**Kick-off memo: corded robotic pool cleaner**

A wholesaler to pool dealers wants a robot that cleans the floor and walls of home pools without anyone watching it. It reorders the same machine each season, 60,000 a year. Its dealers stock wear parts, which the owners fit at the poolside.

What it must do:
- Clean a pool of 10 m by 5 m, 1.5 m deep on average, in two hours, walls included.
- Draw at least 13 m³ of water an hour through its filter.
- Hold 2.5 litres or 1 kg of debris. The owner empties it without turning the robot over.
- Let the owner renew the scrubbing surface without tools.
- Keep a 12 mm test finger off the pump's moving parts, also with any owner-opened cover open.

What it must live with:
- Chlorinated or salt water up to 35 °C, and sun on the deck.
- Depths to 5 m, with the electrics sealed to IP68.
- The wholesaler's poolside supply: 24 V DC, 130 W, with the only switch. It feeds the robot through 15 m of floating cable, 8 mm thick.

Handling:
- At most 470 mm long, 430 mm wide and 280 mm high, so that it fits the dealers' caddy.
- At most 7.5 kg dry, without the cable.
- One hand lifts it out full of water, with up to 180 N. The cable may be pulled with 150 N to bring it to the surface.

We are a plastics moulder with a hand assembly line. Our moulds have no unscrewing cores, and the line has no time for shimming or adjusting. Every unit gets one run in a test tank before it is packed.

**Design reasoning**

The walls set the hardest load case. A robot that is heavy under water slides off, and one that floats never gets down. So I let the hull flood and seal only the electrics, then trim the rest with foam and a steel bar of 30 x 15 x 100 mm (0.36 kg) until about 4 N of weight is left. The pump has to supply the grip: its jet leaves upward, and jet and suction together should press the tracks down with about 33 N, an estimate to be tested. At a friction of 0.5 that holds 16 N on a vertical wall, four times the weight. With 1 kg of sand aboard, about 6 N under water, it is only 1.6 times, so the test needs a full basket.

The pool has 50 m² of floor and 45 m² of wall. At 0.175 m/s for two hours the robot travels 1,260 m, and a brush 248 mm long sweeps 310 m² on the way, about three times the area. That leaves room for an untidy course.

**Water path**

A filter behind a door in the belly would be simple, but the owner would have to turn the robot over. I use a basket that lifts out under a top lid. Water enters through a floor slot of 26 x 130 mm, lifts a rubber flap, passes the mesh and is drawn forward to the pump. The basket holds about 2.7 litres.

I design the pump for 15 m³/h (4.2 l/s) at 0.05 bar, or 0.5 m of head. At 2,800 rpm the specific speed is 2,800 x √0.0042 / 0.5^0.75, about 300. That is far into the axial range; a centrifugal wheel would suit more head and less flow. Three blades of 71 mm diameter advance 40 mm a turn, which would move 25 m³/h without slip, so 15 asks for 60 % of that.

Since the hull is the suction chamber, its leaks bypass the filter. Shell and chassis therefore close with a 0.05 mm seam and a lip behind the nose. Mouldings this long vary by more, so the leak has to be measured.

**One motor for two tracks and a brush**

Tracks tie the front and rear wheels together without further gearing, and they reach a wall first: their front lies 10 mm ahead of the brush. Steering would normally take a second gearmotor. The pump draws 4.2 A and one gearmotor 1.3 A; another of the same size brings the total to 6.8 A, or 163 W against 130. Two smaller ones could fit the supply, but they need another wet shaft through the sealed box.

So one gearmotor drives the right front wheel. The right track turns the right rear wheel, and a cross tube carries that turn to the left. There a dog leaves 300 degrees of lost motion. At each reversal the left track stands while the right one runs 35.9 mm x 5.24 rad = 188 mm. With the tracks 353 mm apart, the robot swings by up to 30 degrees. The swings at the two ends of a leg cancel, so it works across the pool in a zigzag and relies on walls and slip to vary it. That is the price of one motor.

A 12-tooth pinion meshes with 45 teeth inside the front wheel, module 2.25. A second pinion in the same ring turns the brush 3.75 times as fast as the wheel, so its tips move at 0.40 m/s against the ground's 0.175 and scrub. The gearmotor gives 1.5 N m at 96 rpm. I allow 0.45 for the brush; the rest makes 1.05 x 3.75 = 3.9 N m at the wheel, or 60 N at the track. The tracks slip at 37 N even with a friction of 1, or 43 N with the sand, so the motor isn't overloaded by grip.

At the motor's peak of 4.5 N m the tooth force is 4.5 / 0.0135 = 333 N, or 368 N along the line of action. It acts 27 mm outside the outer of two 6803 bearings, which sit 16 mm apart, so that bearing sees 368 x 43 / 16 = 990 N. That is about its static limit. The board holds the current to 3.3 A, which keeps a stall near 840 N. An Oldham ring between gearmotor and shaft passes torque only, so these loads stay out of the gearbox.

**Keeping 5 m of water out**

Both motors and the board share one box of glass-filled PP, with two rotating seals and static O-rings squeezed by 20 %. At 5 m the cover carries 0.05 MPa. Its hardest-worked rib supports a strip 37 mm wide over 112 mm: 0.05 x 37 x 112² / 8 = 2,900 N mm, which gives about 25 MPa in a rib 11 mm high on a 3 mm plate. The glass-filled grade breaks near 80 MPa when cool; what warmth and creep leave of that has to be worked out before release.

A closed plastic box keeps heat in, so both motors lie in heat-conducting silicone against wetted walls. The pump motor's 22 W through 3 mm of wall over 0.011 m² costs about 20 K. I expect cans within 25 K and 40 K of the water, so at most 75 °C in a 35 °C pool; each motor's protector trips at 105 °C.

**Shapes for our moulds and our line**

At 60,000 a year nearly everything is injection moulded, with 0.6 degrees of draft on most walls. ASA serves where the sun falls, PP for wheels and basket, acetal where parts rub, and TPU for the tracks. Rubber flaps and skirt are pressed or die cut. One extruded PVC profile, sawn to 248 mm, is both brush core and cross tube. Metal is left to the turned output shaft, a stamped motor plate, the sawn trim bar, three coiled springs and bought parts.

Without unscrewing cores, the mouldings take thread-forming screws in plain holes. Without adjustment, the geometry has to set itself. The brush holders slide up into tapered grooves that fix the gear mesh. The tracks are moulded 5.6 mm short and stretched on, which pulls each run with about 13 N and saves a tensioner. How much pull is left after a season has to be tested. Wet bushes have 0.3 mm of play, so that grit can wash out.

The cable is squeezed from 8 to 7 mm in a clamp that two screws hold to the shell. Below it lies a loop of slack, then a sealed plug on the box. Inside, three leads have plugs with 2, 3 and 4 poles, of which only the outer two are wired, so a plug on the wrong header closes no circuit.

The motor unit is built first. It goes into the chassis, then come shell, impeller, cable and top cover, then brush, axles, wheels and tracks, and last the basket and lid. The impeller comes out from above once the top cover is off. The brush is a finned mat whose edges hook into a groove in its core, so thumbs are enough to change it.

**Against the brief**

- Size: met, 420 x 390 x 250 mm.
- Mass: met. I specify 6.26 kg; my sum of the pieces is nearer 6.6, still under 7.5.
- Supply: not shown yet, despite a limit in the board. Both motors at rated load would draw 5.5 A x 24 V = 132 W, which is 2 W too much, and a stalled track would add up to 2 A for a moment. So the board holds both motors together to 5.4 A, or 5.4 x 24 = 129.6 W, by slowing the pump. The 0.4 W to spare must also cover the logic and the sensing error, so the limit has to be set lower. A track stalled at 3.3 A leaves the pump 2.1 A at most. Flow and grip have to be tested at that limit, with the cable's voltage drop.
- Coverage in two hours: to be tested, because of the zigzag.
- Walls: missed on slimy tiles, for want of foam in the nose.
- Flow of 13 m³/h: to be tested.
- Debris: volume met with 2.7 litres; the basket with 1 kg in it, to be tested.
- Emptying without turning it over, and a new brush without tools: met.
- Test finger: met at the outlet, where the guard stays when the lid opens and its gaps are 9 mm at most. To be tested at the inlet: the way between two fins narrows to 10.3 mm or less, but if their tops stood free, a hard push could spread them by the 1.7 mm that a finger lacks. So the tops stand in slots under the duct, which let two neighbours part by only 0.3 mm. What the fins take from the flow has to be measured. With the top cover unscrewed the impeller lies bare: if owners may open it, this is missed and a fixed guard must be added. The wholesaler has yet to say.
- IP68 at 5 m, and 35 °C water: to be tested.
- Lift of 180 N: to be tested. The handle is a lip behind the nose, tied in by 11 ribs, so about 16 N each.
- Cable pull of 150 N: to be tested for slip in the clamp.
- Chlorine, salt and sun: to be tested. I watch the acetal in chlorine and the springs in salt. Salt water pits 304, so the springs are wound from 316 wire, which costs a little more.
- 60,000 a year: to be tested. The processes suit the volume, but tool capacity isn't planned yet.
- Wear parts fitted by owners: to be tried. A track needs a hub cap pried off and one screw undone.
- Run in the test tank: what it must show, tight seals included, is still to be laid down.

Three weak spots remain. The pump idles while the tracks lift the nose onto a wall, and I estimate that this needs a friction of 0.4 to 0.5, so slimy tiles may defeat it. The walls are in the brief, so the nose needs more foam: how much, and what that takes from the 4 N of weight, has to be worked out and tried on slimy tiles. The model that follows doesn't have that foam and must not be released without it. The cable has no swivel, so twist can build up in it; one must be added, unless trials show that it can be spared. And when suction seats the basket on the throat, 0.1 mm stays open at the shell's ledge, so a little water bypasses the mesh. The ledge needs a soft lip, or the bypass must be taken off the measured flow.

design.py (build123d, millimetres) builds the pieces and their assembly, and ends with product, the parts list, where each made piece names the folder of its shop programs. Part 1 of 4:

FILE: design.py
"""Corded robotic pool cleaner: two tracks, one driven brush, an axial pump and a filter basket under a lid.

The pieces are drawn in the robot's own frame: the front is -x, the drive side is +y, and the origin lies on the floor under the front axis.
STAND turns the finished robot so that its front faces -y.
"""
import functools
import math

from build123d import *


DRAFT = 0.6  # degrees, on every wall along a mould's pull
SLOPE = math.tan(math.radians(DRAFT))
WALL = 2.5
SHUT_OFF = 4  # degrees, where steel shuts on steel in a mould
COVE, SMALL_COVE = 1.4, 1  # radii in the inside corners of the mouldings

# Thread-forming screws for plastics: diameter, pilot hole, clearance hole, boss
BIG_SCREW, BIG_PILOT, BIG_CLEAR, BIG_BOSS = 3.9, 3.1, 4.4, 8.6
SMALL_SCREW, SMALL_PILOT, SMALL_CLEAR, SMALL_BOSS = 2.9, 2.4, 3.4, 6.8

# Tracks and wheels
WHEELBASE = 310
FRONT_R, REAR_R = 65.3, 35.9  # to the middle of the track's band
FRONT_TEETH, REAR_TEETH, TRACK_TEETH = 40, 22, 92
BAND, LUG_H, TOOTH_H = 2.4, 3.3, 6.5
TRACK_Y, TRACK_W, TOOTH_W = 158, 37, 32
TRACK_GRIP = 1.4  # the free track ends so far inside each wheel, and is stretched on
FRONT_Z, REAR_Z = FRONT_R + BAND / 2 + LUG_H, REAR_R + BAND / 2 + LUG_H
AXLE_SPAN = math.hypot(WHEELBASE, FRONT_Z - REAR_Z)
RUN_ANGLE = math.degrees(math.atan2(FRONT_Z - REAR_Z, WHEELBASE))  # each run against the line of the axles
FRONT_DISC_R, REAR_DISC_R, HUB_CAP_R = 62.5, 34.3, 20.7
DISC_Z = 32.8  # inner face of the wheel discs, from the track's inner edge
DISC_WELL_R = 53.6  # the front disc snaps in here
WHEEL_WEB_Z, FRONT_HUB_L, REAR_HUB_L = 21, 25.7, 22
WEB_RIBS, FLOOD_D, FLOOD_R = 8, 6, 44  # holes between the ribs of the front wheel flood and drain the room under its disc
AXLE_D, BUSH_D, WET_PLAY = 24, 29, 0.3
REAR_HEX = 20

# Ring gear in the front wheel, with the drive pinion and the brush pinion
MODULE, PRESSURE_ANGLE, RING_TEETH, PINION_TEETH, BACKLASH = 2.25, 25, 45, 12, 0.4
GEAR_SPAN = MODULE * (RING_TEETH - PINION_TEETH) / 2
DRIVE_ANGLE, BRUSH_ANGLE = 30, 238.5  # about the front axis, from +x toward +z
DRIVE_X, DRIVE_Z = GEAR_SPAN * math.cos(math.radians(DRIVE_ANGLE)), FRONT_Z + GEAR_SPAN * math.sin(math.radians(DRIVE_ANGLE))
BRUSH_X, BRUSH_Z = GEAR_SPAN * math.cos(math.radians(BRUSH_ANGLE)), FRONT_Z + GEAR_SPAN * math.sin(math.radians(BRUSH_ANGLE))
PINION_Y, PINION_W, DRIVE_HEX, BRUSH_HEX = 159, 17, 11, 14

# Brush and rollers
BRUSH_R, BRUSH_FINS, FIN_PITCH, BRUSH_TABS, FIN_T, SLIT_W, SLIT_DEPTH = 40, 19, 18, 21, 1.6, 1.8, 9  # as it turns, each fin reaches 1.9 past the floor, which bends it
BRUSH_CLOCK = 44  # of the roller against its pinion's teeth: it rests with its seam toward the floor
TUBE_D, TUBE_WALL, TUBE_L, PLUG_L = 40, 2, 248, 18
GROOVE_MOUTH, GROOVE_W, GROOVE_DEPTH, MAT_T, MAT_GAP = 6.2, 8, 3.5, 2, 2  # the tube's dovetail, into which both edges of the brush hook
KEY_ANGLE, DOG_ANGLE = 40, 20  # the key inside the tube and the steering dog leave 300 degrees of lost motion
ADAPTER_Y = TUBE_L / 2 + 3  # outer face of the adapters' flanges
BRUSH_JOURNAL_D, BRUSH_BUSH_D, HOLDER_R, HOLDER_SCREW_R = 20, 24, 23, 18.5
HOLDER_Y, HOLDER_KEY = ADAPTER_Y + 2, 1  # the holders' tongues slide up into the cheeks

# Chassis
FLOOR_Z, TUB_WALL = 14, 2.8
FLOOR_TOP = FLOOR_Z + TUB_WALL
TUB_FRONT, TUB_HALF, TUB_NOSE_R, TUB_CORNER_R, TUB_CORNER_CUT = -41, 148.6, 376, 52, 15  # at the floor
TUB_REAR, TUB_REAR_HALF, TUB_REAR_R, WAIST_X = 273, 137, 45, (130, 194)
SIDE_RIBS, CORNER_RIBS, BACK_RIBS, RIB_H = 6, 11, 2, 1.7
NOSE_RIM, SEAM_GAP, JAMB_Y = 100, 0.05, 139.6  # the rim behind the shell's nose
HOOD_R = 41.5
CHEEK_R, CHEEK_IN, CHEEK_OUT, RIM_Y = 61, 148.4, 151, 156.5
CHEEK_REAR = BRUSH_X + HOOD_R + TUB_WALL / 2
STUB_Y = TRACK_Y + FRONT_HUB_L + 0.3
ARM_X, ARM_IN, ARM_T, ARM_R, ARM_OUT = 250, 127.5, 2.8, 24, 150
INTAKE_X, INTAKE_L, INTAKE_W, INTAKE_TOP = 195, 26, 130, 55.6
SKIRT_X, SKIRT_HALF, SKIRT_SIDE = 32, 120, 98
SKIRT_PLUGS = [(INTAKE_X + s * SKIRT_X, y) for s in (-1, 1) for y in range(-90, 91, 36)]
DRAIN_Z, DRAIN_H, DRAIN_W, DRAIN_PITCH, DRAIN_PLUG_Z, DRAIN_PLUGS = 37, 26, 20, 24, 60, (-60, -20, 20, 60)
PLUG_D = 4  # rubber plugs pulled through the chassis
SHELL_POSTS = [(-16, 88, 138), (-16, -88, 138), (236, 109, 186), (236, -109, 186)]
SHELL_PLAY, SHELL_CLEAR = 0.6, 5  # the first post locates the shell and the second is slotted toward it; the rear ones leave this play all round
UNIT_POSTS = [(-14.5, 62), (-14.5, -42), (134, 86), (134, -70)]
WEIGHT_AT, WEIGHT_PITCH, WEIGHT_SIZE, WEIGHT_HOLE = (173, -113, 28), 56, (30, 100, 15), 4.5  # along the left wall
WEIGHT_SCREWS = [(WEIGHT_AT[0] + s * WEIGHT_PITCH / 2, WEIGHT_AT[1]) for s in (1, -1)]
GUSSET_T, SADDLE_L = 1.7, 26  # ribs that carry the trim weight and the side panels

# Side panels
PANEL_Y, PANEL_BACK, PANEL_STEP, PANEL_MARGIN, PANEL_WALL = 165, 150.6, 2.5, 9.5, 2
PANEL_CREASE = ((60, 69), (290, 31))  # the step along the panel
SCOOP_EDGE, SCOOP_X, SCOOP_DEPTH = ((225, 73.5), (290, 60)), 226, 8
CLIP_X, CLIP_W, CLIP_SLIT, PEG_AT = (76, 122), 9, 1.2, (266, 22)
PEG_SOCKET = 3.94  # square: its four flats grip the panel's round peg

# Shell: rows of z, front, rear, half width, front corner radius, rear corner radius
SHELL_ROWS = [(84, -52, 306, 160, 48, 72), (118, -46, 304, 159.4, 48, 72), (148, -36, 301, 157.5, 48, 71), (172, -27, 295, 150.5, 49, 68),
              (194, -17, 284, 140.5, 50, 63), (210, -7, 273, 132, 51, 58), (219, 1, 265, 126.5, 51, 55), (222, 7, 260, 123.5, 50, 53)]
SHELL_NOSE_R, SHELL_TOP = 380, SHELL_ROWS[-1][0]
SEAM = [(-70, 89), (-22, 93), (-4, 151), (138, 127), (330, 174)]  # the shell's lower edge, seen from the side
SEAM_RADII = (14, 20, 70)
NOSE_RIM_X = SEAM[1][0] + (SEAM[2][0] - SEAM[1][0]) * (NOSE_RIM - SEAM[1][1]) / (SEAM[2][1] - SEAM[1][1])
RECESS_Z, RECESS_INSET = 217.5, 3.5
DECK_Z, DECK_REAR = RECESS_Z + WALL, 137.5
DECK_SCREWS = [(x, y) for x in (46, 130) for y in (-66, 66)]
GRIP_W, GRIP_BAR_Z, GRIP_FLOOR, GRIP_RIBS = 100, 208, 182, 11  # the carrying handle: a finger slot behind the crest of the nose
BAY_AT, BAY_SIZE = (87, -56.5), (74, 54, 8)  # the way to the cable's plug, under the top cover
NOSE_FLOAT_HALF, NOSE_FLOAT_WING, NOSE_FLOAT_REAR, FLOAT_PEG_D, FLOAT_PEGS = 78, 124, 40, 5, [(26, y) for y in (-65, 65)]
VENT_AT, VENT_D = (129, 0), 8  # air leaves through shell, top cover and lid here, so that the robot sinks
CABLE_AT, CABLE_D, GROMMET_HOLE = (62, -102), 8, 23
CLAMP_Z, CLAMP_L, CLAMP_W, CLAMP_T, CLAMP_GRIP_D = 208.5, 12, 28, 3, 7  # strain relief
CLAMP_SCREW_Y, CLAMP_EAR_X, CLAMP_EAR_T = 9.5, 17, 4
CLAMP_SEAT_Z, CLAMP_WELL, CLAMP_POCKET = CLAMP_Z - CLAMP_EAR_T / 2 + 0.05, (26, 30, 5), (44, 10.4, 2)
CLAMP_SCREWS = [(CABLE_AT[0] + s * CLAMP_EAR_X, CABLE_AT[1]) for s in (1, -1)]
FLOAT_D, FLOAT_L = 64, 104

# Lid, outlet and latch
LID_Z, LID_FRONT, LID_BROW_HALF = DECK_Z, 40, 86
CROWN_X, CROWN_Z, CROWN_ACROSS_R, CROWN_ALONG_R = 110, 243, 380, 2000
OUTLET_AT, OUTLET_D, OUTLET_W, OUTLET_TOP, SLATS, SLAT_PITCH, SLAT_DEPTH = (88, 0), 68, 70, 250, 7, 8, 8.5
HINGE_X, HINGE_Z, HINGE_Y, KNUCKLE_W, KNUCKLE_R, HINGE_PIN, LID_OPEN = 260.5, 228, 38, 14, 5, 4, 120
FORK_T, HINGE_PIN_L, STOP_NEAR, STOP_FAR, STOP_DROP = 4, 22, 10, 13.5, 7  # the open lid's heels land on two bars, so far behind and below the hinge
LATCH_X, LATCH_Z, LATCH_W, LATCH_FRONT, LATCH_REAR, LATCH_TOP, LATCH_PIN = 39, 231.5, 82, 32, 50, 240, 3
LATCH_BEVEL = (4, 7)
GRIP_REAR = LATCH_FRONT + WALL + 0.1
HOOK_Y, HOOK_W, LATCH_SPRING_X, LATCH_OPEN = 22, 12, 46, 14
LINER_SCREWS = [(INTAKE_X + x, y) for x in (-32, 32) for y in (-78, 78)]

# Basket
BASKET_Z, BASKET_TOP, BASKET_STEP, BASKET_WALL = 31, 208, 194, 2.2
LINER_FLOOR, LEDGE_Z = BASKET_TOP + 2.2, BASKET_STEP - BASKET_WALL - 0.3
BASKET_L, BASKET_W, BASKET_R, BASKET_DRAFT = 94, 182, 8, 1.2  # at its floor
COLLAR_L, COLLAR_W, SLEEVE_TOP, BASKET_GATE = 106, 194, 58, (INTAKE_X + 32, 0)
MESH_Z, MESH_T, MESH_LONG, MESH_SHORT = (40, 188), 0.5, 164, 76
HANDLE_Z, HANDLE_T, HANDLE_PIN, HANDLE_LEG, HANDLE_BAR = BASKET_STEP + 3.5, 7, 3, 4.4, 12
HANDLE_REACH, HANDLE_HALF, PIVOT_Y = COLLAR_L / 2 - 3.2, COLLAR_W / 2 - 5.2, COLLAR_W / 2 - 4.6
SPRING_Y, FLAP_SCREWS, FLAP_X, FLAP_T = 78, (-48, 0, 48), -21, 1.5

# Motor unit
BOX_FRONT, BOX_REAR, BOX_LEFT, BOX_RIGHT, BOX_LEFT_R, BOX_RIGHT_R = 2, 120, -102, 110, 40, 9  # at the rim
BOX_FLOOR, BOX_RIM, BOX_WALL, BOX_FLANGE, FLANGE_T, WELL_Z, WELL_GAP = 61, 122, 3, 9, 3.6, 23, 1.4
BOX_SCREWS = [(x, y) for x in (BOX_FRONT - 5, BOX_REAR + 5) for y in (-58, -8, 40, 76)] + [(x, BOX_LEFT - 5) for x in (42, 80)] + [(x, BOX_RIGHT + 5) for x in (32, 74, 106)]
SEAL_CORD, SEAL_INSET, SEAL_GROOVE = 2.5, -0.2, (3.3, 2)
COVER_Z = BOX_RIM + 6  # ceiling of the cover
COVER_RIBS, COVER_RIB_H, RIB_T, GUARD_FINS = (-52, -28, 0, 28, 56, 82), 11, 2.2, 18
RIB_INSET, RIB_RAMP = 3, 13  # each end of the cover's ribs starts so far inside the rim, and rises over this length
PUMP_X, PUMP_D, PUMP_L, PUMP_FACE, PUMP_PCD, PLATE_T = 80, 63, 92, 119, 40, 2
PLATE_SCREWS = [(PUMP_X + x, y) for x in (-24, 24) for y in (-32, 32)]
PLATE_PEGS, PEG_HOLE = [(PUMP_X, y) for y in (-32, 32)], 4
PUMP_SHAFT_D, IMPELLER_BORE, IMPELLER_FLAT, PUMP_LEAD_IN = 8, 6, 2.2, 3.5
IMPELLER_Z, IMPELLER_H, IMPELLER_R, HUB_R, BLADES, BLADE_SWEEP, BLADE_RISE = 165, 17, 35.5, 6.3, 3, 100, 11
DUCT_Z, DUCT_POST_R, DUCT_THROAT, DUCT_MOUTH = 158, 50, IMPELLER_R + 1.5, IMPELLER_R + 1
DUCT_POSTS = [(PUMP_X + DUCT_POST_R * math.cos(math.radians(a)), DUCT_POST_R * math.sin(math.radians(a))) for a in (60, 180, 300)]
GEARMOTOR_D, GEARMOTOR_L, GEARMOTOR_Y, GEARMOTOR_PCD, GEARMOTOR_SEAT, BULKHEAD_Y = 42, 86, 106, 35, 12.5, 109.5
SPIGOT_D, SPIGOT_BORE = 25, 25.2  # centring spigot of both motors
SNOUT_Y, SNOUT_D, SNOUT_BORE, SNOUT_EAR_R, SNOUT_EAR_ANGLE, SPIGOT_L = 132, 52, 42, 30, 135, 8
GEARMOTOR_SCREWS = [(x * GEARMOTOR_PCD / math.sqrt(8), y * GEARMOTOR_PCD / math.sqrt(8)) for x in (-1, 1) for y in (-1, 1)]
SHAFT_D, SHAFT_Y, SEAL_D, SEAL_W, NOSE_D, NOSE_Y = 15, 117, 24, 7, 30, 152  # lip seal 15 x 24 x 7
BEARING_BORE, BEARING_D, BEARING_W, BEARING_Y = 17, 26, 5, (122, 138)  # two bearings 6803
BEARING_SEAT_D, BEARING_END, FLANGE_Y = BEARING_D - 0.02, BEARING_Y[1] + BEARING_W, BEARING_Y[0] - 4  # N7
CIRCLIP_T, CIRCLIP_GROOVE = 1.2, (27.2, 1.3)  # DIN 472, 26 x 1.2
CROSS_PIN_Y, CROSS_PIN_D, CROSS_PIN_L, MOTOR_SHAFT_D, MOTOR_SHAFT_Y, HEX_L = 113, 3, 20, 8, 121, 11
COUPLING_D, COUPLING_BORE, COUPLING_Y, TONGUE_W, TONGUE_H = 27, 9, 110.8, 6, 4.4
COUPLING_CORE_D, COUPLING_CORE_R, COUPLING_CORE_ANGLES = 3.5, 9, (45, 90, 135, 225, 270, 315)  # blind holes on both sides of the slot
SOCKET_AT, SOCKET_D, SOCKET_FLAT, PLUG_TOP = (66, -70), 16, 7.2, 166
BOARD_AT, BOARD_L, BOARD_W, BOARD_T, BOARD_HOLES = (61, -62, 76), 84, 46, 1.6, (76, 38)
HEADERS, HEADER_PITCH, HEADER_TOP = {"supply": (-27, -12), "pump": (19, 12), "drive": (-28.5, 12)}, 3.96, 16.5  # on the board
POLES = {"supply": 2, "drive": 3, "pump": 4}  # only the outer two are wired, so a plug on the wrong header closes no circuit
DESICCANT_AT, DESICCANT_H = (92, 72), 10
NOSE_FLOAT_Z = COVER_Z + BOX_WALL + COVER_RIB_H  # the float stands on the cover's front edge and on its ribs
BED_Y, BED_REAR = (26, 102), DRIVE_X + 16  # the gearmotor's bed of heat filler


def level(z):
    return Plane.XY.offset(z)


def outward(y, x=0, z=0, side=1):
    """A plane whose normal leaves the robot sideways. Its x is the robot's; its y points down on the right side and up on the left."""
    return Plane(origin=(x, side * y, z), x_dir=(1, 0, 0), z_dir=(0, side, 0))


def polar(radius, degrees):
    return radius * math.cos(math.radians(degrees)), radius * math.sin(math.radians(degrees))


def ease(t):
    t = min(max(t, 0), 1)
    return t ** 3 * (10 - 15 * t + 6 * t * t)


def turned(profile, *places, mode=Mode.ADD):
    """Revolves a profile of (radius, height) about z, at each of the places."""
    with BuildPart() as body:
        with BuildSketch(Plane.XZ):
            Polygon(*profile, align=None)
        revolve(axis=Axis.Z)
    if mode == Mode.PRIVATE:
        return [Location(p) * body.part for p in places] if places else body.part
    with Locations(*(places or [(0, 0)])):
        add(body.part, mode=mode)


def pin(d, root, tip, *places, mode=Mode.ADD):
    """A round boss or hole that narrows by the draft from its root, where it is d across, to its tip."""
    return turned([(0, root), (d / 2, root), (d / 2 - abs(tip - root) * SLOPE, tip), (0, tip)], *places, mode=mode)


def hole(d, mouth, bottom, *places, lead=0.4, mode=Mode.SUBTRACT):
    """A straight hole with a lead-in at its mouth."""
    way = math.copysign(1, bottom - mouth)
    turned([(0, mouth), (d / 2 + lead, mouth), (d / 2, mouth + way * lead), (d / 2, bottom), (0, bottom)], *places, mode=mode)


def pilot(d, mouth, bottom, *places, mode=Mode.SUBTRACT):
    """A drafted hole for a thread-forming screw, d across where the thread grips, with a lead-in."""
    way, top = math.copysign(1, bottom - mouth), d / 2 + 0.05
    turned([(0, mouth), (top + 0.3, mouth), (top, mouth + way * 0.3), (top - abs(bottom - mouth) * SLOPE, bottom), (0, bottom)], *places, mode=mode)


def slab(length, width, radius, root, tip, *places, draft=DRAFT, mode=Mode.ADD):
    """A rounded block that narrows by the draft from its root to its tip."""
    less = abs(tip - root) * math.tan(math.radians(draft))
    with BuildPart() as body:
        for z, inset in ((root, 0), (tip, less)):
            with BuildSketch(level(z)):
                if radius:
                    RectangleRounded(length - 2 * inset, width - 2 * inset, max(radius - inset, 0.2))
                else:
                    Rectangle(length - 2 * inset, width - 2 * inset)
        loft(ruled=True)
    if mode == Mode.PRIVATE:
        return [Location(p) * body.part for p in places] if places else body.part
    with Locations(*(places or [(0, 0)])):
        add(body.part, mode=mode)


def across(points, y0, y1, radii=(), waist=None, mode=Mode.ADD):
    """Extrudes an outline of (x, z) from y0 to y1; radii round its corners, from the second point on. Its sides lean in by the draft, above and below the waist."""
    with BuildPart() as body:
        with BuildSketch(Plane.XZ.offset(-y0)) as outline:
            Polygon(*points, align=None)
            for corner, radius in zip(points[1:], radii):
                if radius:
                    fillet(outline.vertices().sort_by_distance((*corner, 0))[0], radius)
        extrude(amount=y1 - y0, dir=(0, 1, 0))
        if waist is not None:
            for y, way in ((min(y0, y1), -1), (max(y0, y1), 1)):
                for lean in (SLOPE, -SLOPE):
                    split(bisect_by=Plane(origin=(0, y - way * 0.001, waist), z_dir=(0, way, lean)), keep=Keep.BOTTOM)
    return body.part if mode == Mode.PRIVATE else add(body.part, mode=mode)


def inside_corners(body, where=lambda at: True, room=False):
    """The sharp inside edges of a body, or the edges of a room that would leave such; where picks among them, by their middles."""
    sides = {}
    for face in body.faces():
        for edge in face.edges().filter_by(lambda edge: where(edge @ 0.5)):
            sides.setdefault(edge, []).append((edge % 0.5 * (1 if room else -1), face.normal_at(edge @ 0.5)))
    return [edge for edge, ((along, first), *others) in sides.items() if others and first.cross(others[0][1]).dot(along) > 0.3]


def coved(room, radius, where):
    """A room with its corners rounded."""
    return room.fillet(radius, inside_corners(room, where, room=True))


def at_height(*heights):
    return lambda at: any(abs(at.Z - z) < 0.01 for z in heights)


def hexagon(flats, root, tip, turn=0, mode=Mode.ADD):
    with BuildSketch(level(root)) as section:
        RegularPolygon(flats / 2, 6, major_radius=False, rotation=turn)
    extrude(section.sketch, tip - root, taper=DRAFT, mode=mode)


# ---------------------------------------------------------------- outer form

def nose(z, front, half, nose_r, corner_r, cut=0):
    """The front of a plan: a wide arc between two corners, from the left side round to the right. The sides cut so much off the corners."""
    centre, y = front + nose_r, half + cut - corner_r
    end = math.degrees(math.asin(1 - cut / corner_r))
    turn = math.degrees(math.asin(y / (nose_r - corner_r)))
    x = centre - math.sqrt((nose_r - corner_r) ** 2 - y * y)
    on = lambda angle, side: Vector(x - polar(corner_r, angle)[0], side * (y + polar(corner_r, angle)[1]), z)
    return [Edge.make_three_point_arc(on(end, -1), on((end + turn) / 2, -1), on(turn, -1)),
            Edge.make_three_point_arc(on(turn, -1), (front, 0, z), on(turn, 1)),
            Edge.make_three_point_arc(on(turn, 1), on((end + turn) / 2, 1), on(end, 1))]


def shell_row(z):
    """The shell's row at any height, on a curve through SHELL_ROWS."""
    k = max(0, min(sum(row[0] <= z for row in SHELL_ROWS) - 1, len(SHELL_ROWS) - 2))
    rate = lambda j, i: (SHELL_ROWS[j + 1][i] - SHELL_ROWS[j][i]) / (SHELL_ROWS[j + 1][0] - SHELL_ROWS[j][0])

    def slope(j, i):
        before, after = rate(max(j - 1, 0), i), rate(min(j, len(SHELL_ROWS) - 2), i)
        return 2 * before * after / (before + after) if before * after > 0 else 0
    a, b = SHELL_ROWS[k], SHELL_ROWS[k + 1]
    h, t = b[0] - a[0], (z - a[0]) / (b[0] - a[0])
    return [(1 + 2 * t) * (1 - t) ** 2 * a[i] + t * (1 - t) ** 2 * h * slope(k, i) + t * t * (3 - 2 * t) * b[i] + t * t * (t - 1) * h * slope(k + 1, i) for i in range(1, 6)]


def shell_plan(z, inset=0.0, row_z=None):
    """The shell's outline at a height, drawn in by inset."""
    front, rear, half, front_r, rear_r = shell_row(z if row_z is None else row_z)
    rear, half, rear_r = rear - inset, half - inset, rear_r - inset
    bow = nose(z, front + inset, half, SHELL_NOSE_R - inset, front_r - inset)
    on = lambda angle, side: Vector(rear - rear_r + polar(rear_r, angle)[0], side * (half - rear_r + polar(rear_r, angle)[1]), z)
    return Wire([*bow, Edge.make_line(bow[-1] @ 1, on(90, 1)), Edge.make_three_point_arc(on(90, 1), on(45, 1), on(0, 1)), Edge.make_line(on(0, 1), on(0, -1)),
                 Edge.make_three_point_arc(on(0, -1), on(45, -1), on(90, -1)), Edge.make_line(on(90, -1), bow[0] @ 0)])


@functools.cache
def shell_body(wall=0.0):
    """The shell's outer form, or the room that lies a wall inside it."""
    heights = [84, 100, 116, 132, 147, 161, 174, 186, 196, 204, 211, 216, 219.5, SHELL_TOP]
    if not wall:
        return Solid.make_loft([shell_plan(z) for z in heights])
    top = SHELL_TOP - 1.5 - wall
    lean = lambda z: math.hypot(1, (shell_row(z - 1)[2] - shell_row(z + 1)[2]) / 2)
    room = Solid.make_loft([shell_plan(z, wall * lean(z)) for z in [z + 1 for z in heights if z < top - 5] + [top]])
    return room - top_plan(SHELL_TOP + 1, RECESS_Z - wall, RECESS_INSET - wall)


def top_plan(root, tip, inset, draft=2.0):
    """A block with the outline of the shell's top, drawn in by inset at its root."""
    less = abs(tip - root) * math.tan(math.radians(draft))
    return Solid.make_loft([shell_plan(root, inset, SHELL_TOP), shell_plan(tip, inset + less, SHELL_TOP)], ruled=True)


def under_seam(rise=0.0):
    """All that lies below the shell's lower edge."""
    return across([(x, z + rise) for x, z in SEAM] + [(SEAM[-1][0], -40), (SEAM[0][0], -40)], -220, 220, SEAM_RADII, mode=Mode.PRIVATE)


def over_rim(drop=SEAM_GAP):
    """All that lies above the chassis's rim, which runs under the seam and, at the front, inside the shell."""
    line = [(-150, NOSE_RIM), (NOSE_RIM_X + SEAM_GAP, NOSE_RIM), (SEAM[2][0] + SEAM_GAP, SEAM[2][1]), *SEAM[3:], (450, SEAM[-1][1])]
    return across([(x, z - drop) for x, z in line] + [(450, 300), (-150, 300)], -260, 260, (6, 20, SEAM_RADII[2]), mode=Mode.PRIVATE)


def seam_z(x):
    (x0, z0), (x1, z1) = SEAM[3:]
    return z0 + (z1 - z0) * max(x - x0, 0) / (x1 - x0)


def rear_station(s, rear, half, radius):
    """Point and outward normal on a rear outline; s counts ribs: along the side, round the corner, along the back."""
    if s <= SIDE_RIBS:
        return Vector(WAIST_X[1] + (rear - radius - WAIST_X[1]) * s / SIDE_RIBS, half), Vector(0, 1)
    if s <= SIDE_RIBS + CORNER_RIBS:
        normal = Vector(*polar(1, 90 - 90 * (s - SIDE_RIBS) / CORNER_RIBS))
        return Vector(rear - radius, half - radius) + normal * radius, normal
    return Vector(rear, (half - radius) * (1 - (s - SIDE_RIBS - CORNER_RIBS) / 13)), Vector(1, 0)


@functools.cache
def rim_station(s):
    """Where that station of the chassis meets the seam, just inside the shell's face."""
    point = Vector(TUB_REAR, 0)
    for _ in range(4):
        _, rear, half, _, radius = shell_row(seam_z(point.X))
        point = rear_station(s, rear - 2.2, half - 2.2, radius - 2.2)[0]
    return point


def flare(low, rim, z):
    """The wall rises straight from the floor and sweeps out to the seam."""
    height = max(2 * (rim - low).length, 34)
    return low + (rim - low) * ease((z - seam_z(rim.X) + height - 5) / height)


def tub_plan(z, inset):
    """The chassis's outline at a height: ribbed round the rear corners outside, smooth inside."""
    grow = (z - FLOOR_Z) * SLOPE - inset
    lift = 0.55 * inset

    def on(s, proud=0.0):
        low, normal = rear_station(s, TUB_REAR, TUB_REAR_HALF, TUB_REAR_R)
        point = flare(low, rim_station(s), z - lift) + normal * (grow + proud)
        return Vector(point.X, point.Y, z)

    def waist(t):
        x, share = WAIST_X[0] + (WAIST_X[1] - WAIST_X[0]) * t, t * t * (3 - 2 * t)
        return Vector(x, (TUB_HALF + grow) * (1 - share) + on(0).Y * share, z)

    ribs = SIDE_RIBS + CORNER_RIBS + BACK_RIBS
    curves = [[waist(k / 4) for k in range(5)]]
    if inset:
        curves.append([on(s) for s in range(ribs + 1)])
    else:
        crest = RIB_H - 0.4
        points = [on(0), *(on(s + part, proud) for s in range(ribs) for part, proud in ((0.38, crest), (0.62, crest), (1, -0.4 * (s < ribs - 1))))]
        curves += [list(pair) for pair in zip(points, points[1:])]
    square = lambda step: Vector(step.X, 0) if abs(step.X) > abs(step.Y) else Vector(0, step.Y)
    ends = lambda points: [square(points[1] - points[0]), square(points[-1] - points[-2])] if inset else None  # inside, the curves meet without a kink
    edge = lambda points: Edge.make_line(*points) if len(points) == 2 else Edge.make_spline(points, ends(points), parameters=list(range(len(points))), scale=False)
    other = lambda p: Vector(p.X, -p.Y, z)
    bow = nose(z, TUB_FRONT - grow, TUB_HALF + grow, TUB_NOSE_R + grow, TUB_CORNER_R + grow, TUB_CORNER_CUT)
    curves.insert(0, [bow[-1] @ 1, curves[0][0]])
    return Wire([*bow, *map(edge, curves), edge([on(ribs), other(on(ribs))]), *(edge([other(p) for p in reversed(c)]) for c in reversed(curves))])


def hood(inset):
    """The room of the brush under the chassis's nose."""
    radius = HOOD_R + inset
    x, z = BRUSH_X + radius, BRUSH_Z + radius
    return across([(x + 1, -10), (x, z), (-90, z + 2), (-90, -10)], -170, 170, (radius,), mode=Mode.PRIVATE)


@functools.cache
def tub_body(inset=0.0):
    """The chassis's outer form, or the room that lies inset inside it."""
    return Solid.make_loft([tub_plan(FLOOR_Z + inset + 7 * k, inset) for k in range(25)]) - hood(inset)


def cheek_face(side):
    """The inner face of a cheek, which leans by the draft; its normal points outward."""
    return Plane(origin=(0, side * CHEEK_IN, FRONT_Z - CHEEK_R), x_dir=(1, 0, 0), z_dir=(0, side, SLOPE))


def arm_face(side):
    """The inner face of a rear arm, which opens toward the rear by the draft; its normal points outward."""
    return Plane(origin=(ARM_X, side * ARM_IN, 0), z_dir=(-SLOPE, side, 0))


def holder_way(side, play):
    """The tapered groove in a cheek that takes the tongue of a brush holder from below, and stops it."""
    half = lambda z: 6 - z / 23 + play
    outline = [(BRUSH_X + s * half(z), BRUSH_Z + z) for s, z in ((-1, -32), (1, -32), (1, HOLDER_R - 0.7), (-1, HOLDER_R - 0.7))]
    way = across(outline, side * (CHEEK_IN - 3), side * (CHEEK_IN + 3), mode=Mode.PRIVATE)
    return split(way, cheek_face(side).offset(HOLDER_KEY + 3 * play), keep=Keep.BOTTOM, mode=Mode.PRIVATE)


def loop_top(x, margin):
    """Height of the upper run of the track at x, less a margin under the middle of its band."""
    run = math.radians(2 * RUN_ANGLE)
    return FRONT_Z + (FRONT_R - margin) / math.cos(run) - x * math.tan(run)


def wall_y(z):
    return TUB_HALF + (z - FLOOR_Z) * SLOPE


def back_x(z):
    return TUB_REAR + (z - FLOOR_Z) * SLOPE


def clip(x, side=1):
    """The frame of a panel's clip, on its upper rim: x runs along the rim, and z outward."""
    return outward(0, x, loop_top(x, PANEL_MARGIN), side).location * Rot(0, 0, side * 2 * RUN_ANGLE)


# ---------------------------------------------------------------- chassis, shell and top

def cheek():
    """The disc behind the right front wheel, with its rim, ribs and hollow stub axle."""
    axis = outward(0, 0, FRONT_Z)
    with BuildPart() as part:
        pin(2 * CHEEK_R, CHEEK_IN - 2, CHEEK_OUT, axis.location)
        split(bisect_by=Plane.YZ.offset(CHEEK_REAR), keep=Keep.BOTTOM)
        split(bisect_by=cheek_face(1), keep=Keep.TOP)
        turned([(CHEEK_R - 3, CHEEK_IN + 0.1), (CHEEK_R - 0.3, CHEEK_IN + 0.1), (CHEEK_R - 0.4, RIM_Y), (CHEEK_R - 2.8, RIM_Y)], axis.location)
        with BuildSketch(axis.offset(CHEEK_IN + 0.2)):
            with Locations(*(Location(polar(36, angle), angle) for angle in (15, 70, 180, 230, 280))):
                Rectangle(46, 2)
        extrude(amount=RIM_Y - CHEEK_IN - 1.5, taper=DRAFT)
        pin(AXLE_D, CHEEK_IN + 0.3, STUB_Y, axis.location)
        turned([(AXLE_D / 2 - 1, CHEEK_IN + 0.3), (AXLE_D / 2 + 2.4, CHEEK_IN + 0.3), (AXLE_D / 2 + 2.3, RIM_Y), (AXLE_D / 2 - 1, RIM_Y)], axis.location)
        turned([(BIG_BOSS / 2 - 0.3, STUB_Y), (AXLE_D / 2 - 2.3, STUB_Y), (AXLE_D / 2 - 2.7, CHEEK_OUT), (BIG_BOSS / 2 + 0.1, CHEEK_OUT)], axis.location, mode=Mode.SUBTRACT)
        fillet(inside_corners(part.part, lambda at: abs(at.Y - CHEEK_OUT) < 0.01 and math.hypot(at.X, at.Z - FRONT_Z) < CHEEK_R - 1), SMALL_COVE)
        pilot(BIG_PILOT, STUB_Y, CHEEK_OUT + 2, axis.location)
        slab(4, 4.2, 0, STUB_Y, STUB_Y - 4, *(axis.location * Pos(s * 11, 0) for s in (-1, 1)), mode=Mode.SUBTRACT)  # keyways for the bush
        add(holder_way(1, 0.05), mode=Mode.SUBTRACT)
    return part.part


def arm():
    """The right rear arm: a channel with a keyhole, into which the cross tube's journal drops before its bush goes on."""
    axis, peg = outward(0, WHEELBASE, REAR_Z), outward(0, *PEG_AT).location

    def outline(y, inset):
        with BuildSketch(outward(y)) as section:
            with BuildLine():
                upper, lower = (WHEELBASE, -(REAR_Z + ARM_R - inset)), (WHEELBASE, -(REAR_Z - ARM_R + inset))
                start = WAIST_X[1] - 34 + inset
                Polyline(upper, (start, -(loop_top(start, 11) - inset)), (start, -(FLOOR_Z + 1 + inset)), lower)
                ThreePointArc(lower, (WHEELBASE + ARM_R - inset, -REAR_Z), upper)
            make_face()
        return section.sketch

    with BuildPart() as part:
        extrude(outline(ARM_IN - 1, 0), ARM_OUT - ARM_IN + 1, taper=DRAFT)
        extrude(outline(ARM_OUT, WALL), -(ARM_OUT - ARM_IN - ARM_T), taper=DRAFT, mode=Mode.SUBTRACT)
        pin(BUSH_D + 6.2, ARM_IN + 1.5, RIM_Y - 0.5, axis.location)
        fillet(inside_corners(part.part), COVE)
        pin(BIG_BOSS + 0.6, ARM_IN + 1.5, ARM_OUT, peg)
        split(bisect_by=arm_face(1), keep=Keep.TOP)
        pin(BUSH_D + 0.6, RIM_Y - 0.5, ARM_IN - 2, axis.location, mode=Mode.SUBTRACT)
        slab(30, AXLE_D + 1.4, 0, RIM_Y, ARM_IN - 2, axis.location * Pos(15, 0), mode=Mode.SUBTRACT)
        slab(PEG_SOCKET, PEG_SOCKET, 1, ARM_OUT, ARM_IN + ARM_T + 1, peg, mode=Mode.SUBTRACT)
        slab(PEG_SOCKET + 0.8, PEG_SOCKET + 0.8, 1.4, ARM_OUT, ARM_OUT - 0.5, peg, draft=45, mode=Mode.SUBTRACT)  # lead-in
    return part.part


def panel_rest():
    """A rib under the right panel's upper rim, between its clips, that keeps their barbs up behind the wall."""
    place, root = clip(sum(CLIP_X) / 2), TUB_HALF - 1
    with BuildPart() as part:
        with BuildSketch(Plane(place * Plane.YZ.location)):
            Polygon((PANEL_WALL, root), (PANEL_WALL + 10, root), (PANEL_WALL + 4, RIM_Y), (PANEL_WALL + 1.25, RIM_Y), (PANEL_WALL + 0.25, RIM_Y - 2), align=None)
        extrude(amount=GUSSET_T, both=True)
        slab(GUSSET_T, 30, 0, root, RIM_Y + 1, place, mode=Mode.INTERSECT)
    return part.part


def post(top, foot, bore, boss):
    """Outer and inner profile of a hollow post that is cored from below: with a pilot boss on top, or a floor for a screw from underneath."""
    roof = top - (14 if boss else 3)
    wide = bore / 2 + (roof - foot + 6) * SLOPE
    neck = [(bore / 2 + 2.2, roof + 2.5), (BIG_BOSS / 2 + 0.15, roof + 2.5), (BIG_BOSS / 2, top)] if boss else [(bore / 2 + 2.2, top)]
    return [(0, foot), (wide + 2.2, foot), *neck, (0, top)], [(0, foot - 6), (wide, foot - 6), (bore / 2, roof), (0, roof)]


def chassis_posts():
    """Each post's place, top, foot, bore and kind."""
    foot = lambda x: FLOOR_Z + 1 if x > 0 else BRUSH_Z + HOOD_R - 3
    return [((x, y), z, foot(x), 13.5 if x > 0 else 9.5, False) for x, y, z in SHELL_POSTS] + [((x, y), BOX_RIM - FLANGE_T, foot(x), 7.5 if x > 0 else 5, True) for x, y in UNIT_POSTS]


def shell_socket(at, play, slot):
    """The room of a shell's boss on its post, with a lead-in."""
    with BuildPart() as room:
        for z, d in ((0, BIG_BOSS - 0.8), (1.5, BIG_BOSS - 0.76), (2.5, BIG_BOSS + 0.8)):
            with BuildSketch(level(z)):
                if slot:
                    SlotCenterToCenter(2 * slot, d, rotation=90)
                else:
                    Circle(d / 2 + play)
        loft(ruled=True)
    return Pos(*at) * room.part


def back_ways():
    """Drain windows in the back wall, and holes for the flap's plugs."""
    back = lambda y, z: Plane(origin=(back_x(z), y, z), x_dir=(0, 1, 0), z_dir=(1, 0, 0)).location
    with BuildPart() as ways:
        slab(DRAIN_W, DRAIN_H, 2, 1, -TUB_WALL - 1, *(back((k - 2.5) * DRAIN_PITCH, DRAIN_Z) for k in range(6)))
        hole(PLUG_D, 0.2, -TUB_WALL - 1, *(back(y, DRAIN_PLUG_Z) for y in DRAIN_PLUGS), mode=Mode.ADD)
    return ways.part.solids()


def side_ways(side):
    """Screw holes of the brush holder, windows for the panel's clips and, on the right, ways for the two pinions."""
    with BuildPart() as ways:
        hole(BIG_CLEAR, CHEEK_OUT, CHEEK_IN - 2, *(outward(0, BRUSH_X + s * HOLDER_SCREW_R, BRUSH_Z, side).location for s in (-1, 1)), mode=Mode.ADD)
        slab(CLIP_W + 0.6, 3.3, 0, TUB_HALF + 3, TUB_HALF - 4, *(clip(x, side) * Pos(0, side * 1.4) for x in CLIP_X))
        if side > 0:
            pin(NOSE_D + 0.5, RIM_Y + 1, TUB_HALF - 5, outward(0, DRIVE_X, DRIVE_Z).location)
            pin(BRUSH_JOURNAL_D - 1, RIM_Y + 1, CHEEK_IN - 2, outward(0, BRUSH_X, BRUSH_Z).location)
    return ways.part.solids()


@functools.cache
def make_chassis():
    with BuildPart() as ledge:  # the shell stands on it along the sides
        add(over_rim(SEAM_GAP + TUB_WALL))
        across([(6, 100), (178, 100), (178, 170), (6, 170)], TUB_HALF - 4, TRACK_Y + 2, mode=Mode.INTERSECT)
        add(shell_body(WALL / 2), mode=Mode.INTERSECT)
    with BuildPart() as jamb:  # closes the corner between lip and cheek
        slab(9, 4.6, 0, NOSE_RIM + 24, NOSE_RIM - 2, (NOSE_RIM_X + 4.9, JAMB_Y))
    with BuildPart() as lip:  # closes the gap to the shell's nose, so that the pump draws through the intake
        loft([Face(shell_plan(z, WALL + 0.2 + (NOSE_RIM - z) / 10, NOSE_RIM)) for z in (NOSE_RIM - TUB_WALL, NOSE_RIM + 0.2)], ruled=True)
        split(bisect_by=Plane.YZ.offset(NOSE_RIM_X + 2), keep=Keep.BOTTOM)
    drive = outward(0, DRIVE_X, DRIVE_Z).location
    with BuildPart() as fittings:  # posts, intake throat, bosses and saddles of the trim weight, seat of the drive flange
        for at, *sizes in chassis_posts():
            turned(post(*sizes)[0], at)
        add(hood(1), mode=Mode.SUBTRACT)
        pin(BIG_BOSS + 4.6, -1, 2.5, *SHELL_POSTS)  # sockets for the shell's bosses
        slab(INTAKE_L + 5, INTAKE_W + 5, 5.5, FLOOR_TOP - 1, INTAKE_TOP, (INTAKE_X, 0))
        pin(BIG_BOSS, FLOOR_TOP - 1, WEIGHT_AT[2], *WEIGHT_SCREWS)
        slab(GUSSET_T, SADDLE_L, 0, FLOOR_TOP - 1, WEIGHT_AT[2], *WEIGHT_SCREWS)
        pin(NOSE_D + 5.4, TUB_HALF - 0.5, NOSE_Y, drive)
    with BuildPart() as openings:
        for at, *sizes in chassis_posts():
            turned(post(*sizes)[1], at)
        add([shell_socket(at, *fit) for at, fit in zip(SHELL_POSTS, ((0, 0), (0, SHELL_PLAY), (SHELL_PLAY, 0), (SHELL_PLAY, 0)))])
        hole(SHELL_CLEAR, 0, -4, *SHELL_POSTS, lead=0.2, mode=Mode.ADD)
        pilot(BIG_PILOT, BOX_RIM - FLANGE_T, BOX_RIM - FLANGE_T - 15, *UNIT_POSTS, mode=Mode.ADD)
        slab(INTAKE_L, INTAKE_W, 3, FLOOR_Z, INTAKE_TOP, (INTAKE_X, 0))
        pilot(BIG_PILOT, WEIGHT_AT[2], FLOOR_TOP - 0.5, *WEIGHT_SCREWS, mode=Mode.ADD)
        hole(PLUG_D, FLOOR_Z, FLOOR_TOP + 1, *SKIRT_PLUGS, mode=Mode.ADD)
        add([*back_ways(), *side_ways(1), *side_ways(-1)])
    with BuildPart() as right:
        add([cheek(), arm(), panel_rest(), ledge.part, jamb.part])
    with BuildPart() as part:
        add([tub_body(), lip.part, right.part, right.part.mirror(Plane.XZ)])
        add(over_rim(), mode=Mode.SUBTRACT)
        add(coved(tub_body(TUB_WALL), COVE, lambda at: at.Z < SEAM[2][1]), mode=Mode.SUBTRACT)
        add(fittings.part)
        fillet(inside_corners(part.part, lambda at: at.Z < NOSE_RIM and abs(at.Y) < ARM_IN and at.X < TUB_REAR - BIG_BOSS), COVE)  # under the lip, and at the feet of posts and throat
        turned([(3, FLOOR_TOP - 1), (5.33, FLOOR_TOP - 1), (5.33, FLOOR_TOP + 2.5), (4.8, FLOOR_TOP + 5), (3.2, FLOOR_TOP + 5)], (INTAKE_X, SPRING_Y), (INTAKE_X, -SPRING_Y))  # spring seats
        add(openings.part, mode=Mode.SUBTRACT)
        for corner in (lambda at: WAIST_X[1] - 35 < at.X < WAIST_X[1] - 4 and abs(at.Y) > ARM_IN and at.Z < NOSE_RIM,  # roots of the arms
                       lambda at: 0 < at.X < CHEEK_REAR - 0.5 and CHEEK_IN - 1 < abs(at.Y) < CHEEK_IN and at.Z < FRONT_Z,  # between hood and cheeks
                       lambda at: CHEEK_REAR + 1 < at.X < CHEEK_R - 4 and CHEEK_IN < abs(at.Y) < CHEEK_OUT - 1 and math.hypot(at.X, at.Z - FRONT_Z) < CHEEK_R - 1):  # the cheeks' ribs on the tub
            fillet(inside_corners(part.part, corner), SMALL_COVE)
    return part.part


def panel_body(inset):
    """The right side panel's outer form, or the room that lies inset inside it."""
    def outline(y):
        with BuildSketch(outward(y)) as section:
            low = FLOOR_Z - 0.5 + inset
            Polygon((20, -low), (WHEELBASE - 10, -low), (WHEELBASE - 10, -(loop_top(WHEELBASE - 10, PANEL_MARGIN) - inset)), (20, -(loop_top(20, PANEL_MARGIN) - inset)), align=None)
            with Locations((0, -FRONT_Z)):
                Circle(FRONT_R + 0.7 + inset, mode=Mode.SUBTRACT)
            with Locations((WHEELBASE, -REAR_Z)):
                Circle(REAR_R + 0.6 + inset, mode=Mode.SUBTRACT)
            with Locations((0, 0), (WHEELBASE + 27, 0)):  # blunts the horns beside the wheels
                Rectangle(2 * (44 + inset), 400, mode=Mode.SUBTRACT)
        return section.sketch

    def face(line, rise):
        """The plane of a step along a line of (x, z), whose flank slopes at 45 degrees, or at 63 where rise is negative; its normal points out of the panel."""
        (x0, z0), (x1, z1) = line
        square = Vector(z0 - z1, 0, x1 - x0).normalized() * rise
        return Plane(origin=(x0, PANEL_Y, z0), z_dir=square + Vector(0, 1.0 if rise > 0 else 0.5, 0)).offset(-inset)

    with BuildPart() as above:
        with Locations((150, PANEL_Y - inset + 15, 70)):
            Box(400, 30, 200)
        split(bisect_by=face(PANEL_CREASE, 1), keep=Keep.TOP)
    with BuildPart() as scoop:
        with BuildSketch(level(-10)):
            with BuildLine():
                start, end = (SCOOP_X - inset / 4, PANEL_Y - inset), (SCOOP_X + 46 - inset / 4, PANEL_Y - SCOOP_DEPTH - inset)
                Spline(start, end, tangents=((1, -0.06), (1, 0)))
                Polyline(end, (330, end[1]), (330, PANEL_Y + 9), (start[0], PANEL_Y + 9), start)
            make_face()
        extrude(amount=140, dir=(0, 0, 1))
        split(bisect_by=face(PANEL_CREASE, 1), keep=Keep.TOP)
        split(bisect_by=face(SCOOP_EDGE, -1), keep=Keep.TOP)
    with BuildPart() as body:
        back = PANEL_BACK - bool(inset)
        extrude(outline(back), PANEL_Y + PANEL_STEP - inset - back, taper=2)
        add([above.part, scoop.part], mode=Mode.SUBTRACT)
    return body.part


def clip_half(y):
    """Half the width of a panel's clip, which narrows toward its barb."""
    return CLIP_W / 2 + (y - TUB_HALF) * math.tan(math.radians(SHUT_OFF))


def clip_slits(x):
    """The two slits that free a clip from the panel's rim."""
    end = PANEL_Y - 4
    lean = clip_half(end) - clip_half(PANEL_BACK)
    return slab(CLIP_SLIT + 2 * lean, 3 + 2 * lean, 0, PANEL_BACK, end, *(clip(x) * Pos(s * (clip_half(end) + CLIP_SLIT / 2), 1.7) for s in (-1, 1)), draft=SHUT_OFF, mode=Mode.PRIVATE)

@functools.cache
def make_right_panel():
    with BuildPart() as part:
        add(panel_body(0))
        add(coved(panel_body(PANEL_WALL), SMALL_COVE, lambda at: at.Y > PANEL_BACK and not SCOOP_X < at.X < SCOOP_X + 40), mode=Mode.SUBTRACT)
        for x in CLIP_X:  # the barbs catch behind the chassis wall
            catch = wall_y(clip(x).position.Z) - TUB_WALL - 0.1
            with BuildSketch(Plane(clip(x) * Plane.YZ.location)):
                Polygon((PANEL_WALL, PANEL_BACK), (0, PANEL_BACK), (-0.05, catch), (-0.9, catch), (-0.9, catch - 1), (0.8, catch - 3.5), (1.9, catch - 3.5), align=None)
            barb = extrude(amount=CLIP_W, both=True, mode=Mode.PRIVATE)
            add(barb & slab(2 * clip_half(PANEL_BACK), 10, 0, PANEL_BACK, catch - 4, clip(x), draft=SHUT_OFF, mode=Mode.PRIVATE)[0])
            add(clip_slits(x), mode=Mode.SUBTRACT)
        peg = outward(0, *PEG_AT).location
        turned([(0, PANEL_Y + PANEL_STEP - 1), (2.2, PANEL_Y + PANEL_STEP - 1), (1.93, ARM_OUT - 7), (1.5, ARM_OUT - 8), (0, ARM_OUT - 8)], peg)
    return part.part


@functools.cache
def make_left_panel():
    with BuildPart() as part:
        add(mirror(make_right_panel(), Plane.XZ, mode=Mode.PRIVATE))
    return part.part


def clamp_well(wall, root, tip):
    """The outside of the well in which the cable clamp sits."""
    return [slab(length + 2 * wall, width + 2 * wall, radius + wall, root, tip, CABLE_AT, draft=1, mode=Mode.PRIVATE)[0] for length, width, radius in (CLAMP_WELL, CLAMP_POCKET)]


def grip_slot(root, tip, grow=0.0, wider=0.0):
    """The opening for the fingers, between the crest of the nose and the latch."""
    return slab(2 * (GRIP_REAR + wider), GRIP_W + 2 * wider, 6 + wider, root, tip, draft=SHUT_OFF, mode=Mode.PRIVATE) & top_plan(root, tip, RECESS_INSET + 0.3 - grow)


def collar_bore(wall, tip):
    """The well of the basket in the shell, grown by wall."""
    return slab(COLLAR_L + 1.8 + 2 * wall, COLLAR_W + 1.8 + 2 * wall, BASKET_R + 5 + wall, RECESS_Z + 0.1 - wall / 2, tip, (INTAKE_X, 0), draft=1, mode=Mode.PRIVATE)[0]


@functools.cache
def make_shell():
    fork_out = KNUCKLE_W / 2 + 0.3 + FORK_T
    with BuildPart() as forks:  # each has a bar that stops the open lid
        foot, head, stop = RECESS_Z - 17, HINGE_Z + KNUCKLE_R + 0.3, HINGE_Z - STOP_DROP
        for side in (-1, 1):
            for edge in (-1, 1):
                y = side * HINGE_Y + edge * fork_out
                across([(HINGE_X - 4.7, foot), (HINGE_X - 4.3, head), (HINGE_X + 3, head), (HINGE_X + STOP_FAR + 0.2, stop), (HINGE_X + STOP_FAR + 1, foot)], y - edge * FORK_T, y, (3.5, 4), foot)
            across([(HINGE_X + STOP_NEAR - 0.3, foot), (HINGE_X + STOP_NEAR, stop), (HINGE_X + STOP_FAR - 0.3, stop), (HINGE_X + STOP_FAR, foot)], side * HINGE_Y - KNUCKLE_W / 2 - 1, side * HINGE_Y + KNUCKLE_W / 2 + 1)
    with BuildPart() as bar:  # the handle: a lip behind the crest of the nose, tied to it by ribs
        add(top_plan(RECESS_Z + 1, GRIP_BAR_Z, RECESS_INSET - 3))
        slab(40, GRIP_W + 3, 0, RECESS_Z + 2, GRIP_BAR_Z - 1, mode=Mode.INTERSECT)
        slab(30, 1.5, 0, RECESS_Z + 2, GRIP_BAR_Z + 0.3, *GridLocations(0, 9, 1, GRIP_RIBS).locations)
    with BuildPart() as fittings:  # screw bosses, the basket's well with its ledge, the well of the cable clamp, pegs of the float
        pin(BIG_BOSS, 45, 0, *SHELL_POSTS)
        pilot(BIG_PILOT, 0, 45, *SHELL_POSTS)
        add(bar.part)
        add(shell_body(WALL / 2), mode=Mode.INTERSECT)
        add(collar_bore(2.2, LEDGE_Z - WALL))
        pin(SMALL_BOSS, RECESS_Z - 1, RECESS_Z - 12, *DECK_SCREWS)
        add(clamp_well(WALL - 0.3, RECESS_Z - 1, CLAMP_SEAT_Z - WALL))
        pin(SMALL_BOSS, CLAMP_SEAT_Z - 1, CLAMP_SEAT_Z - 10, *CLAMP_SCREWS)
        turned([(1.1, RECESS_Z - 1), (FLOAT_PEG_D / 2 + 0.2, RECESS_Z - 1), (FLOAT_PEG_D / 2, RECESS_Z - 14), (FLOAT_PEG_D / 2 - 0.5, RECESS_Z - 15), (1.25, RECESS_Z - 15)], *FLOAT_PEGS)
    with BuildPart() as openings:  # over basket, duct, plug and latch hooks, and for the fingers
        top, under = RECESS_Z + 0.1, RECESS_Z - WALL - 0.1
        add([collar_bore(0, LEDGE_Z), grip_slot(top, GRIP_BAR_Z - 0.5)])
        slab(COLLAR_L - 4, COLLAR_W - 4, BASKET_R + 4, LEDGE_Z, LEDGE_Z - WALL - 0.1, (INTAKE_X, 0), draft=1)
        hole(2 * DUCT_MOUTH + 5.4, top, under, (PUMP_X, 0), lead=0.1, mode=Mode.ADD)
        slab(*BAY_SIZE, top, under, BAY_AT, draft=2)
        slab(*CLAMP_WELL, top, CLAMP_SEAT_Z - WALL - 0.1, CABLE_AT, draft=1)
        slab(*CLAMP_POCKET, top, CLAMP_SEAT_Z, CABLE_AT, draft=1)
        pilot(SMALL_PILOT, CLAMP_SEAT_Z, CLAMP_SEAT_Z - 11, *CLAMP_SCREWS, mode=Mode.ADD)
        slab(5.6, HOOK_W + 2, 1, top, under, *((GRIP_REAR, side * HOOK_Y) for side in (-1, 1)), draft=2)
        pilot(SMALL_PILOT, RECESS_Z, RECESS_Z - 13, *DECK_SCREWS, mode=Mode.ADD)
        hole(VENT_D, top, under, VENT_AT, lead=0.1, mode=Mode.ADD)
        hole(HINGE_PIN - 0.05, HINGE_Y + fork_out, HINGE_Y - fork_out - 0.2, *(outward(0, HINGE_X, HINGE_Z, side).location for side in (-1, 1)), mode=Mode.ADD)
    with BuildPart() as part:
        add([shell_body() - coved(top_plan(SHELL_TOP + 1, RECESS_Z, RECESS_INSET), SMALL_COVE / 2, at_height(RECESS_Z)), forks.part])
        add([shell_body(WALL), under_seam()], mode=Mode.SUBTRACT)
        add(fittings.part)
        add(openings.part, mode=Mode.SUBTRACT)
        fillet(inside_corners(part.part, lambda at: at_height(RECESS_Z - WALL)(at) and at.X > NOSE_FLOAT_REAR and abs(at.Y) < COLLAR_W / 2 + 4), SMALL_COVE)  # under the deck
        fillet(inside_corners(part.part, at_height(LEDGE_Z)), SMALL_COVE / 2)
    return part.part


@functools.cache
def make_nose_float():
    """Lightens the nose, so that the tracks lift it at a wall; its wing carries the gearmotor's side. It is squeezed into the shell, and closes the handle's slot from below."""
    top, rear, foot = RECESS_Z - WALL + 0.2, NOSE_FLOAT_REAR, NOSE_FLOAT_Z
    sole, crest = foot - COVER_RIB_H, BOX_FRONT + RIB_INSET + RIB_RAMP
    toe = crest - RIB_RAMP * COVER_RIB_H / (COVER_RIB_H + 1)
    with BuildPart() as part:
        across([(-50, sole), (toe, sole), (crest, foot), (21, foot), (22, DUCT_Z + 9), (rear, DUCT_Z + 11), (rear - 0.8, top), (-50, top)], -NOSE_FLOAT_HALF, NOSE_FLOAT_HALF, (SMALL_COVE,), foot)
        across([(-6, foot + 1), (rear - 1, foot + 1), (rear - 2, top - 1), (-6, top - 1)], NOSE_FLOAT_HALF - 18, NOSE_FLOAT_WING, waist=foot)
        add(shell_body(WALL - 0.3), mode=Mode.INTERSECT)
        slab(2 * GRIP_REAR + 2.8, GRIP_W + 4, 6, top + 0.1, GRIP_FLOOR, draft=2, mode=Mode.SUBTRACT)
        pin(FLOAT_PEG_D - 0.2, top, top - 14, *FLOAT_PEGS, mode=Mode.SUBTRACT)
    return part.part


@functools.cache
def make_top_cover():
    """With it off, the impeller lifts out of the duct and the cable's plug lies open."""
    bore, low, shelf = OUTLET_D / 2, DECK_Z - SLAT_DEPTH, OUTLET_AT[0] - OUTLET_W / 2
    with BuildPart() as mouth:
        hole(OUTLET_D, DECK_Z, RECESS_Z - 0.1, (PUMP_X, 0), lead=0.2, mode=Mode.ADD)
        split(bisect_by=Plane.YZ.offset(shelf), keep=Keep.TOP)
    with BuildPart() as guard:  # guards the impeller while the lid is open
        slab(OUTLET_D + 4, 2.1, 0, DECK_Z, low + 0.2, *((PUMP_X, (k - (SLATS - 1) / 2) * SLAT_PITCH) for k in range(SLATS)))
        slab(2.1, OUTLET_D + 4, 0, DECK_Z, low + 0.4, (PUMP_X, 0))
        pin(OUTLET_D + 2.4, DECK_Z + 1, low, (PUMP_X, 0), mode=Mode.INTERSECT)
    with BuildPart() as part:
        add(top_plan(RECESS_Z, DECK_Z, RECESS_INSET + 0.6))
        split(bisect_by=Plane.YZ.offset(DECK_REAR), keep=Keep.BOTTOM)
        add(mouth.part, mode=Mode.SUBTRACT)
        turned([(bore + 0.1, RECESS_Z + 1), (DUCT_MOUTH - 0.15, RECESS_Z + 1), (DUCT_MOUTH - 0.25, low + 0.6), (DUCT_MOUTH - 0.8, low), (bore + 0.3, low)], (PUMP_X, 0))  # spigot in the duct
        add(guard.part)
        hole(GROMMET_HOLE, DECK_Z, RECESS_Z, CABLE_AT)
        hole(VENT_D - 2, DECK_Z, RECESS_Z, VENT_AT, lead=0.1)
        slab(2 * GRIP_REAR, GRIP_W, 6, DECK_Z, RECESS_Z, mode=Mode.SUBTRACT)  # for the fingers, and for the latch's hooks
        hole(SMALL_CLEAR, DECK_Z, RECESS_Z, *DECK_SCREWS, lead=0.2)
    return part.part


@functools.cache
def crown(inset):
    """All that lies under the lid's crown, drawn in by inset."""
    axis = Axis((CROWN_X, 0, CROWN_Z - CROWN_ALONG_R), (0, 1, 0))
    with BuildPart() as body:
        with BuildSketch(Plane.YZ.offset(CROWN_X)):
            with Locations((0, CROWN_Z - CROWN_ACROSS_R)):
                Circle(CROWN_ACROSS_R - inset)
            with Locations((0, CROWN_Z - 20)):
                Rectangle(270, 60, mode=Mode.INTERSECT)
        revolve(axis=axis, revolution_arc=12)
    return body.part.rotate(axis, -6)


@functools.cache
def lid_body(inset=0.0):
    """The lid's outer form, or the room that lies inset inside it: a crown in both directions over a bevelled outline, cut back round the cable, with the latch's recess."""
    rear, half, radius = (shell_row(SHELL_TOP)[k] - RECESS_INSET - 1 for k in (1, 2, 4))

    def outline(z):
        less, steep = 1.06 * inset + 0.3 * (z - LID_Z), inset + 0.12 * (z - LID_Z)
        corners = [(LID_FRONT + steep, less - LID_BROW_HALF, 16 - less), (CABLE_AT[0] + 20 + less / 3, less - LID_BROW_HALF, 30 + less), (CABLE_AT[0] + 62 + less / 3, less - half, 40 - less),
                   (rear - less, less - half, radius - less), (rear - less, half - less, radius - less), (LID_FRONT + steep, half - less, 40 - less)]
        with BuildSketch(level(z)) as section:
            Polygon(*((x, y) for x, y, _ in corners), align=None)
            for x, y, r in corners:
                fillet(section.vertices().sort_by_distance((x, y, 0))[0], r)
        return section.sketch

    with BuildPart() as body:
        loft([outline(LID_Z - bool(inset)), outline(CROWN_Z + 1)], ruled=True)
        add(crown(inset), mode=Mode.INTERSECT)
        slab(2 * (LATCH_REAR + 1.5 + inset), LATCH_W + 2.5 + 2 * inset, 3 + inset, CROWN_Z + 2, LID_Z + WALL - inset * 1.5, draft=2, mode=Mode.SUBTRACT)
    return body.part


def crown_z(x, y):
    return CROWN_Z - y * y / (2 * CROWN_ACROSS_R) - (x - CROWN_X) ** 2 / (2 * CROWN_ALONG_R)


def heel(behind, drop=STOP_DROP):
    """The point of the shut lid that lies so far behind and below the hinge when it is open."""
    cos, sin = polar(1, LID_OPEN)
    return HINGE_X + behind * cos + drop * sin, HINGE_Z + behind * sin - drop * cos


def knuckle_rooms():
    """The knuckles and their heels are cored from below."""
    half, inner = KNUCKLE_W / 2 - 3, STOP_DROP - WALL
    outline = [(HINGE_X - 12, LID_Z), (HINGE_X - 11.8, HINGE_Z + 6.4), heel(STOP_FAR - 1.3, 2.8), heel(STOP_FAR - 1.3, inner), heel(3.6, inner), (HINGE_X + 2.2, HINGE_Z + 2.8), (HINGE_X + 4.5, HINGE_Z + 2.8), (HINGE_X + 5.3, LID_Z)]
    return [across(outline, side * HINGE_Y - half, side * HINGE_Y + half, waist=LID_Z, mode=Mode.PRIVATE) for side in (-1, 1)]
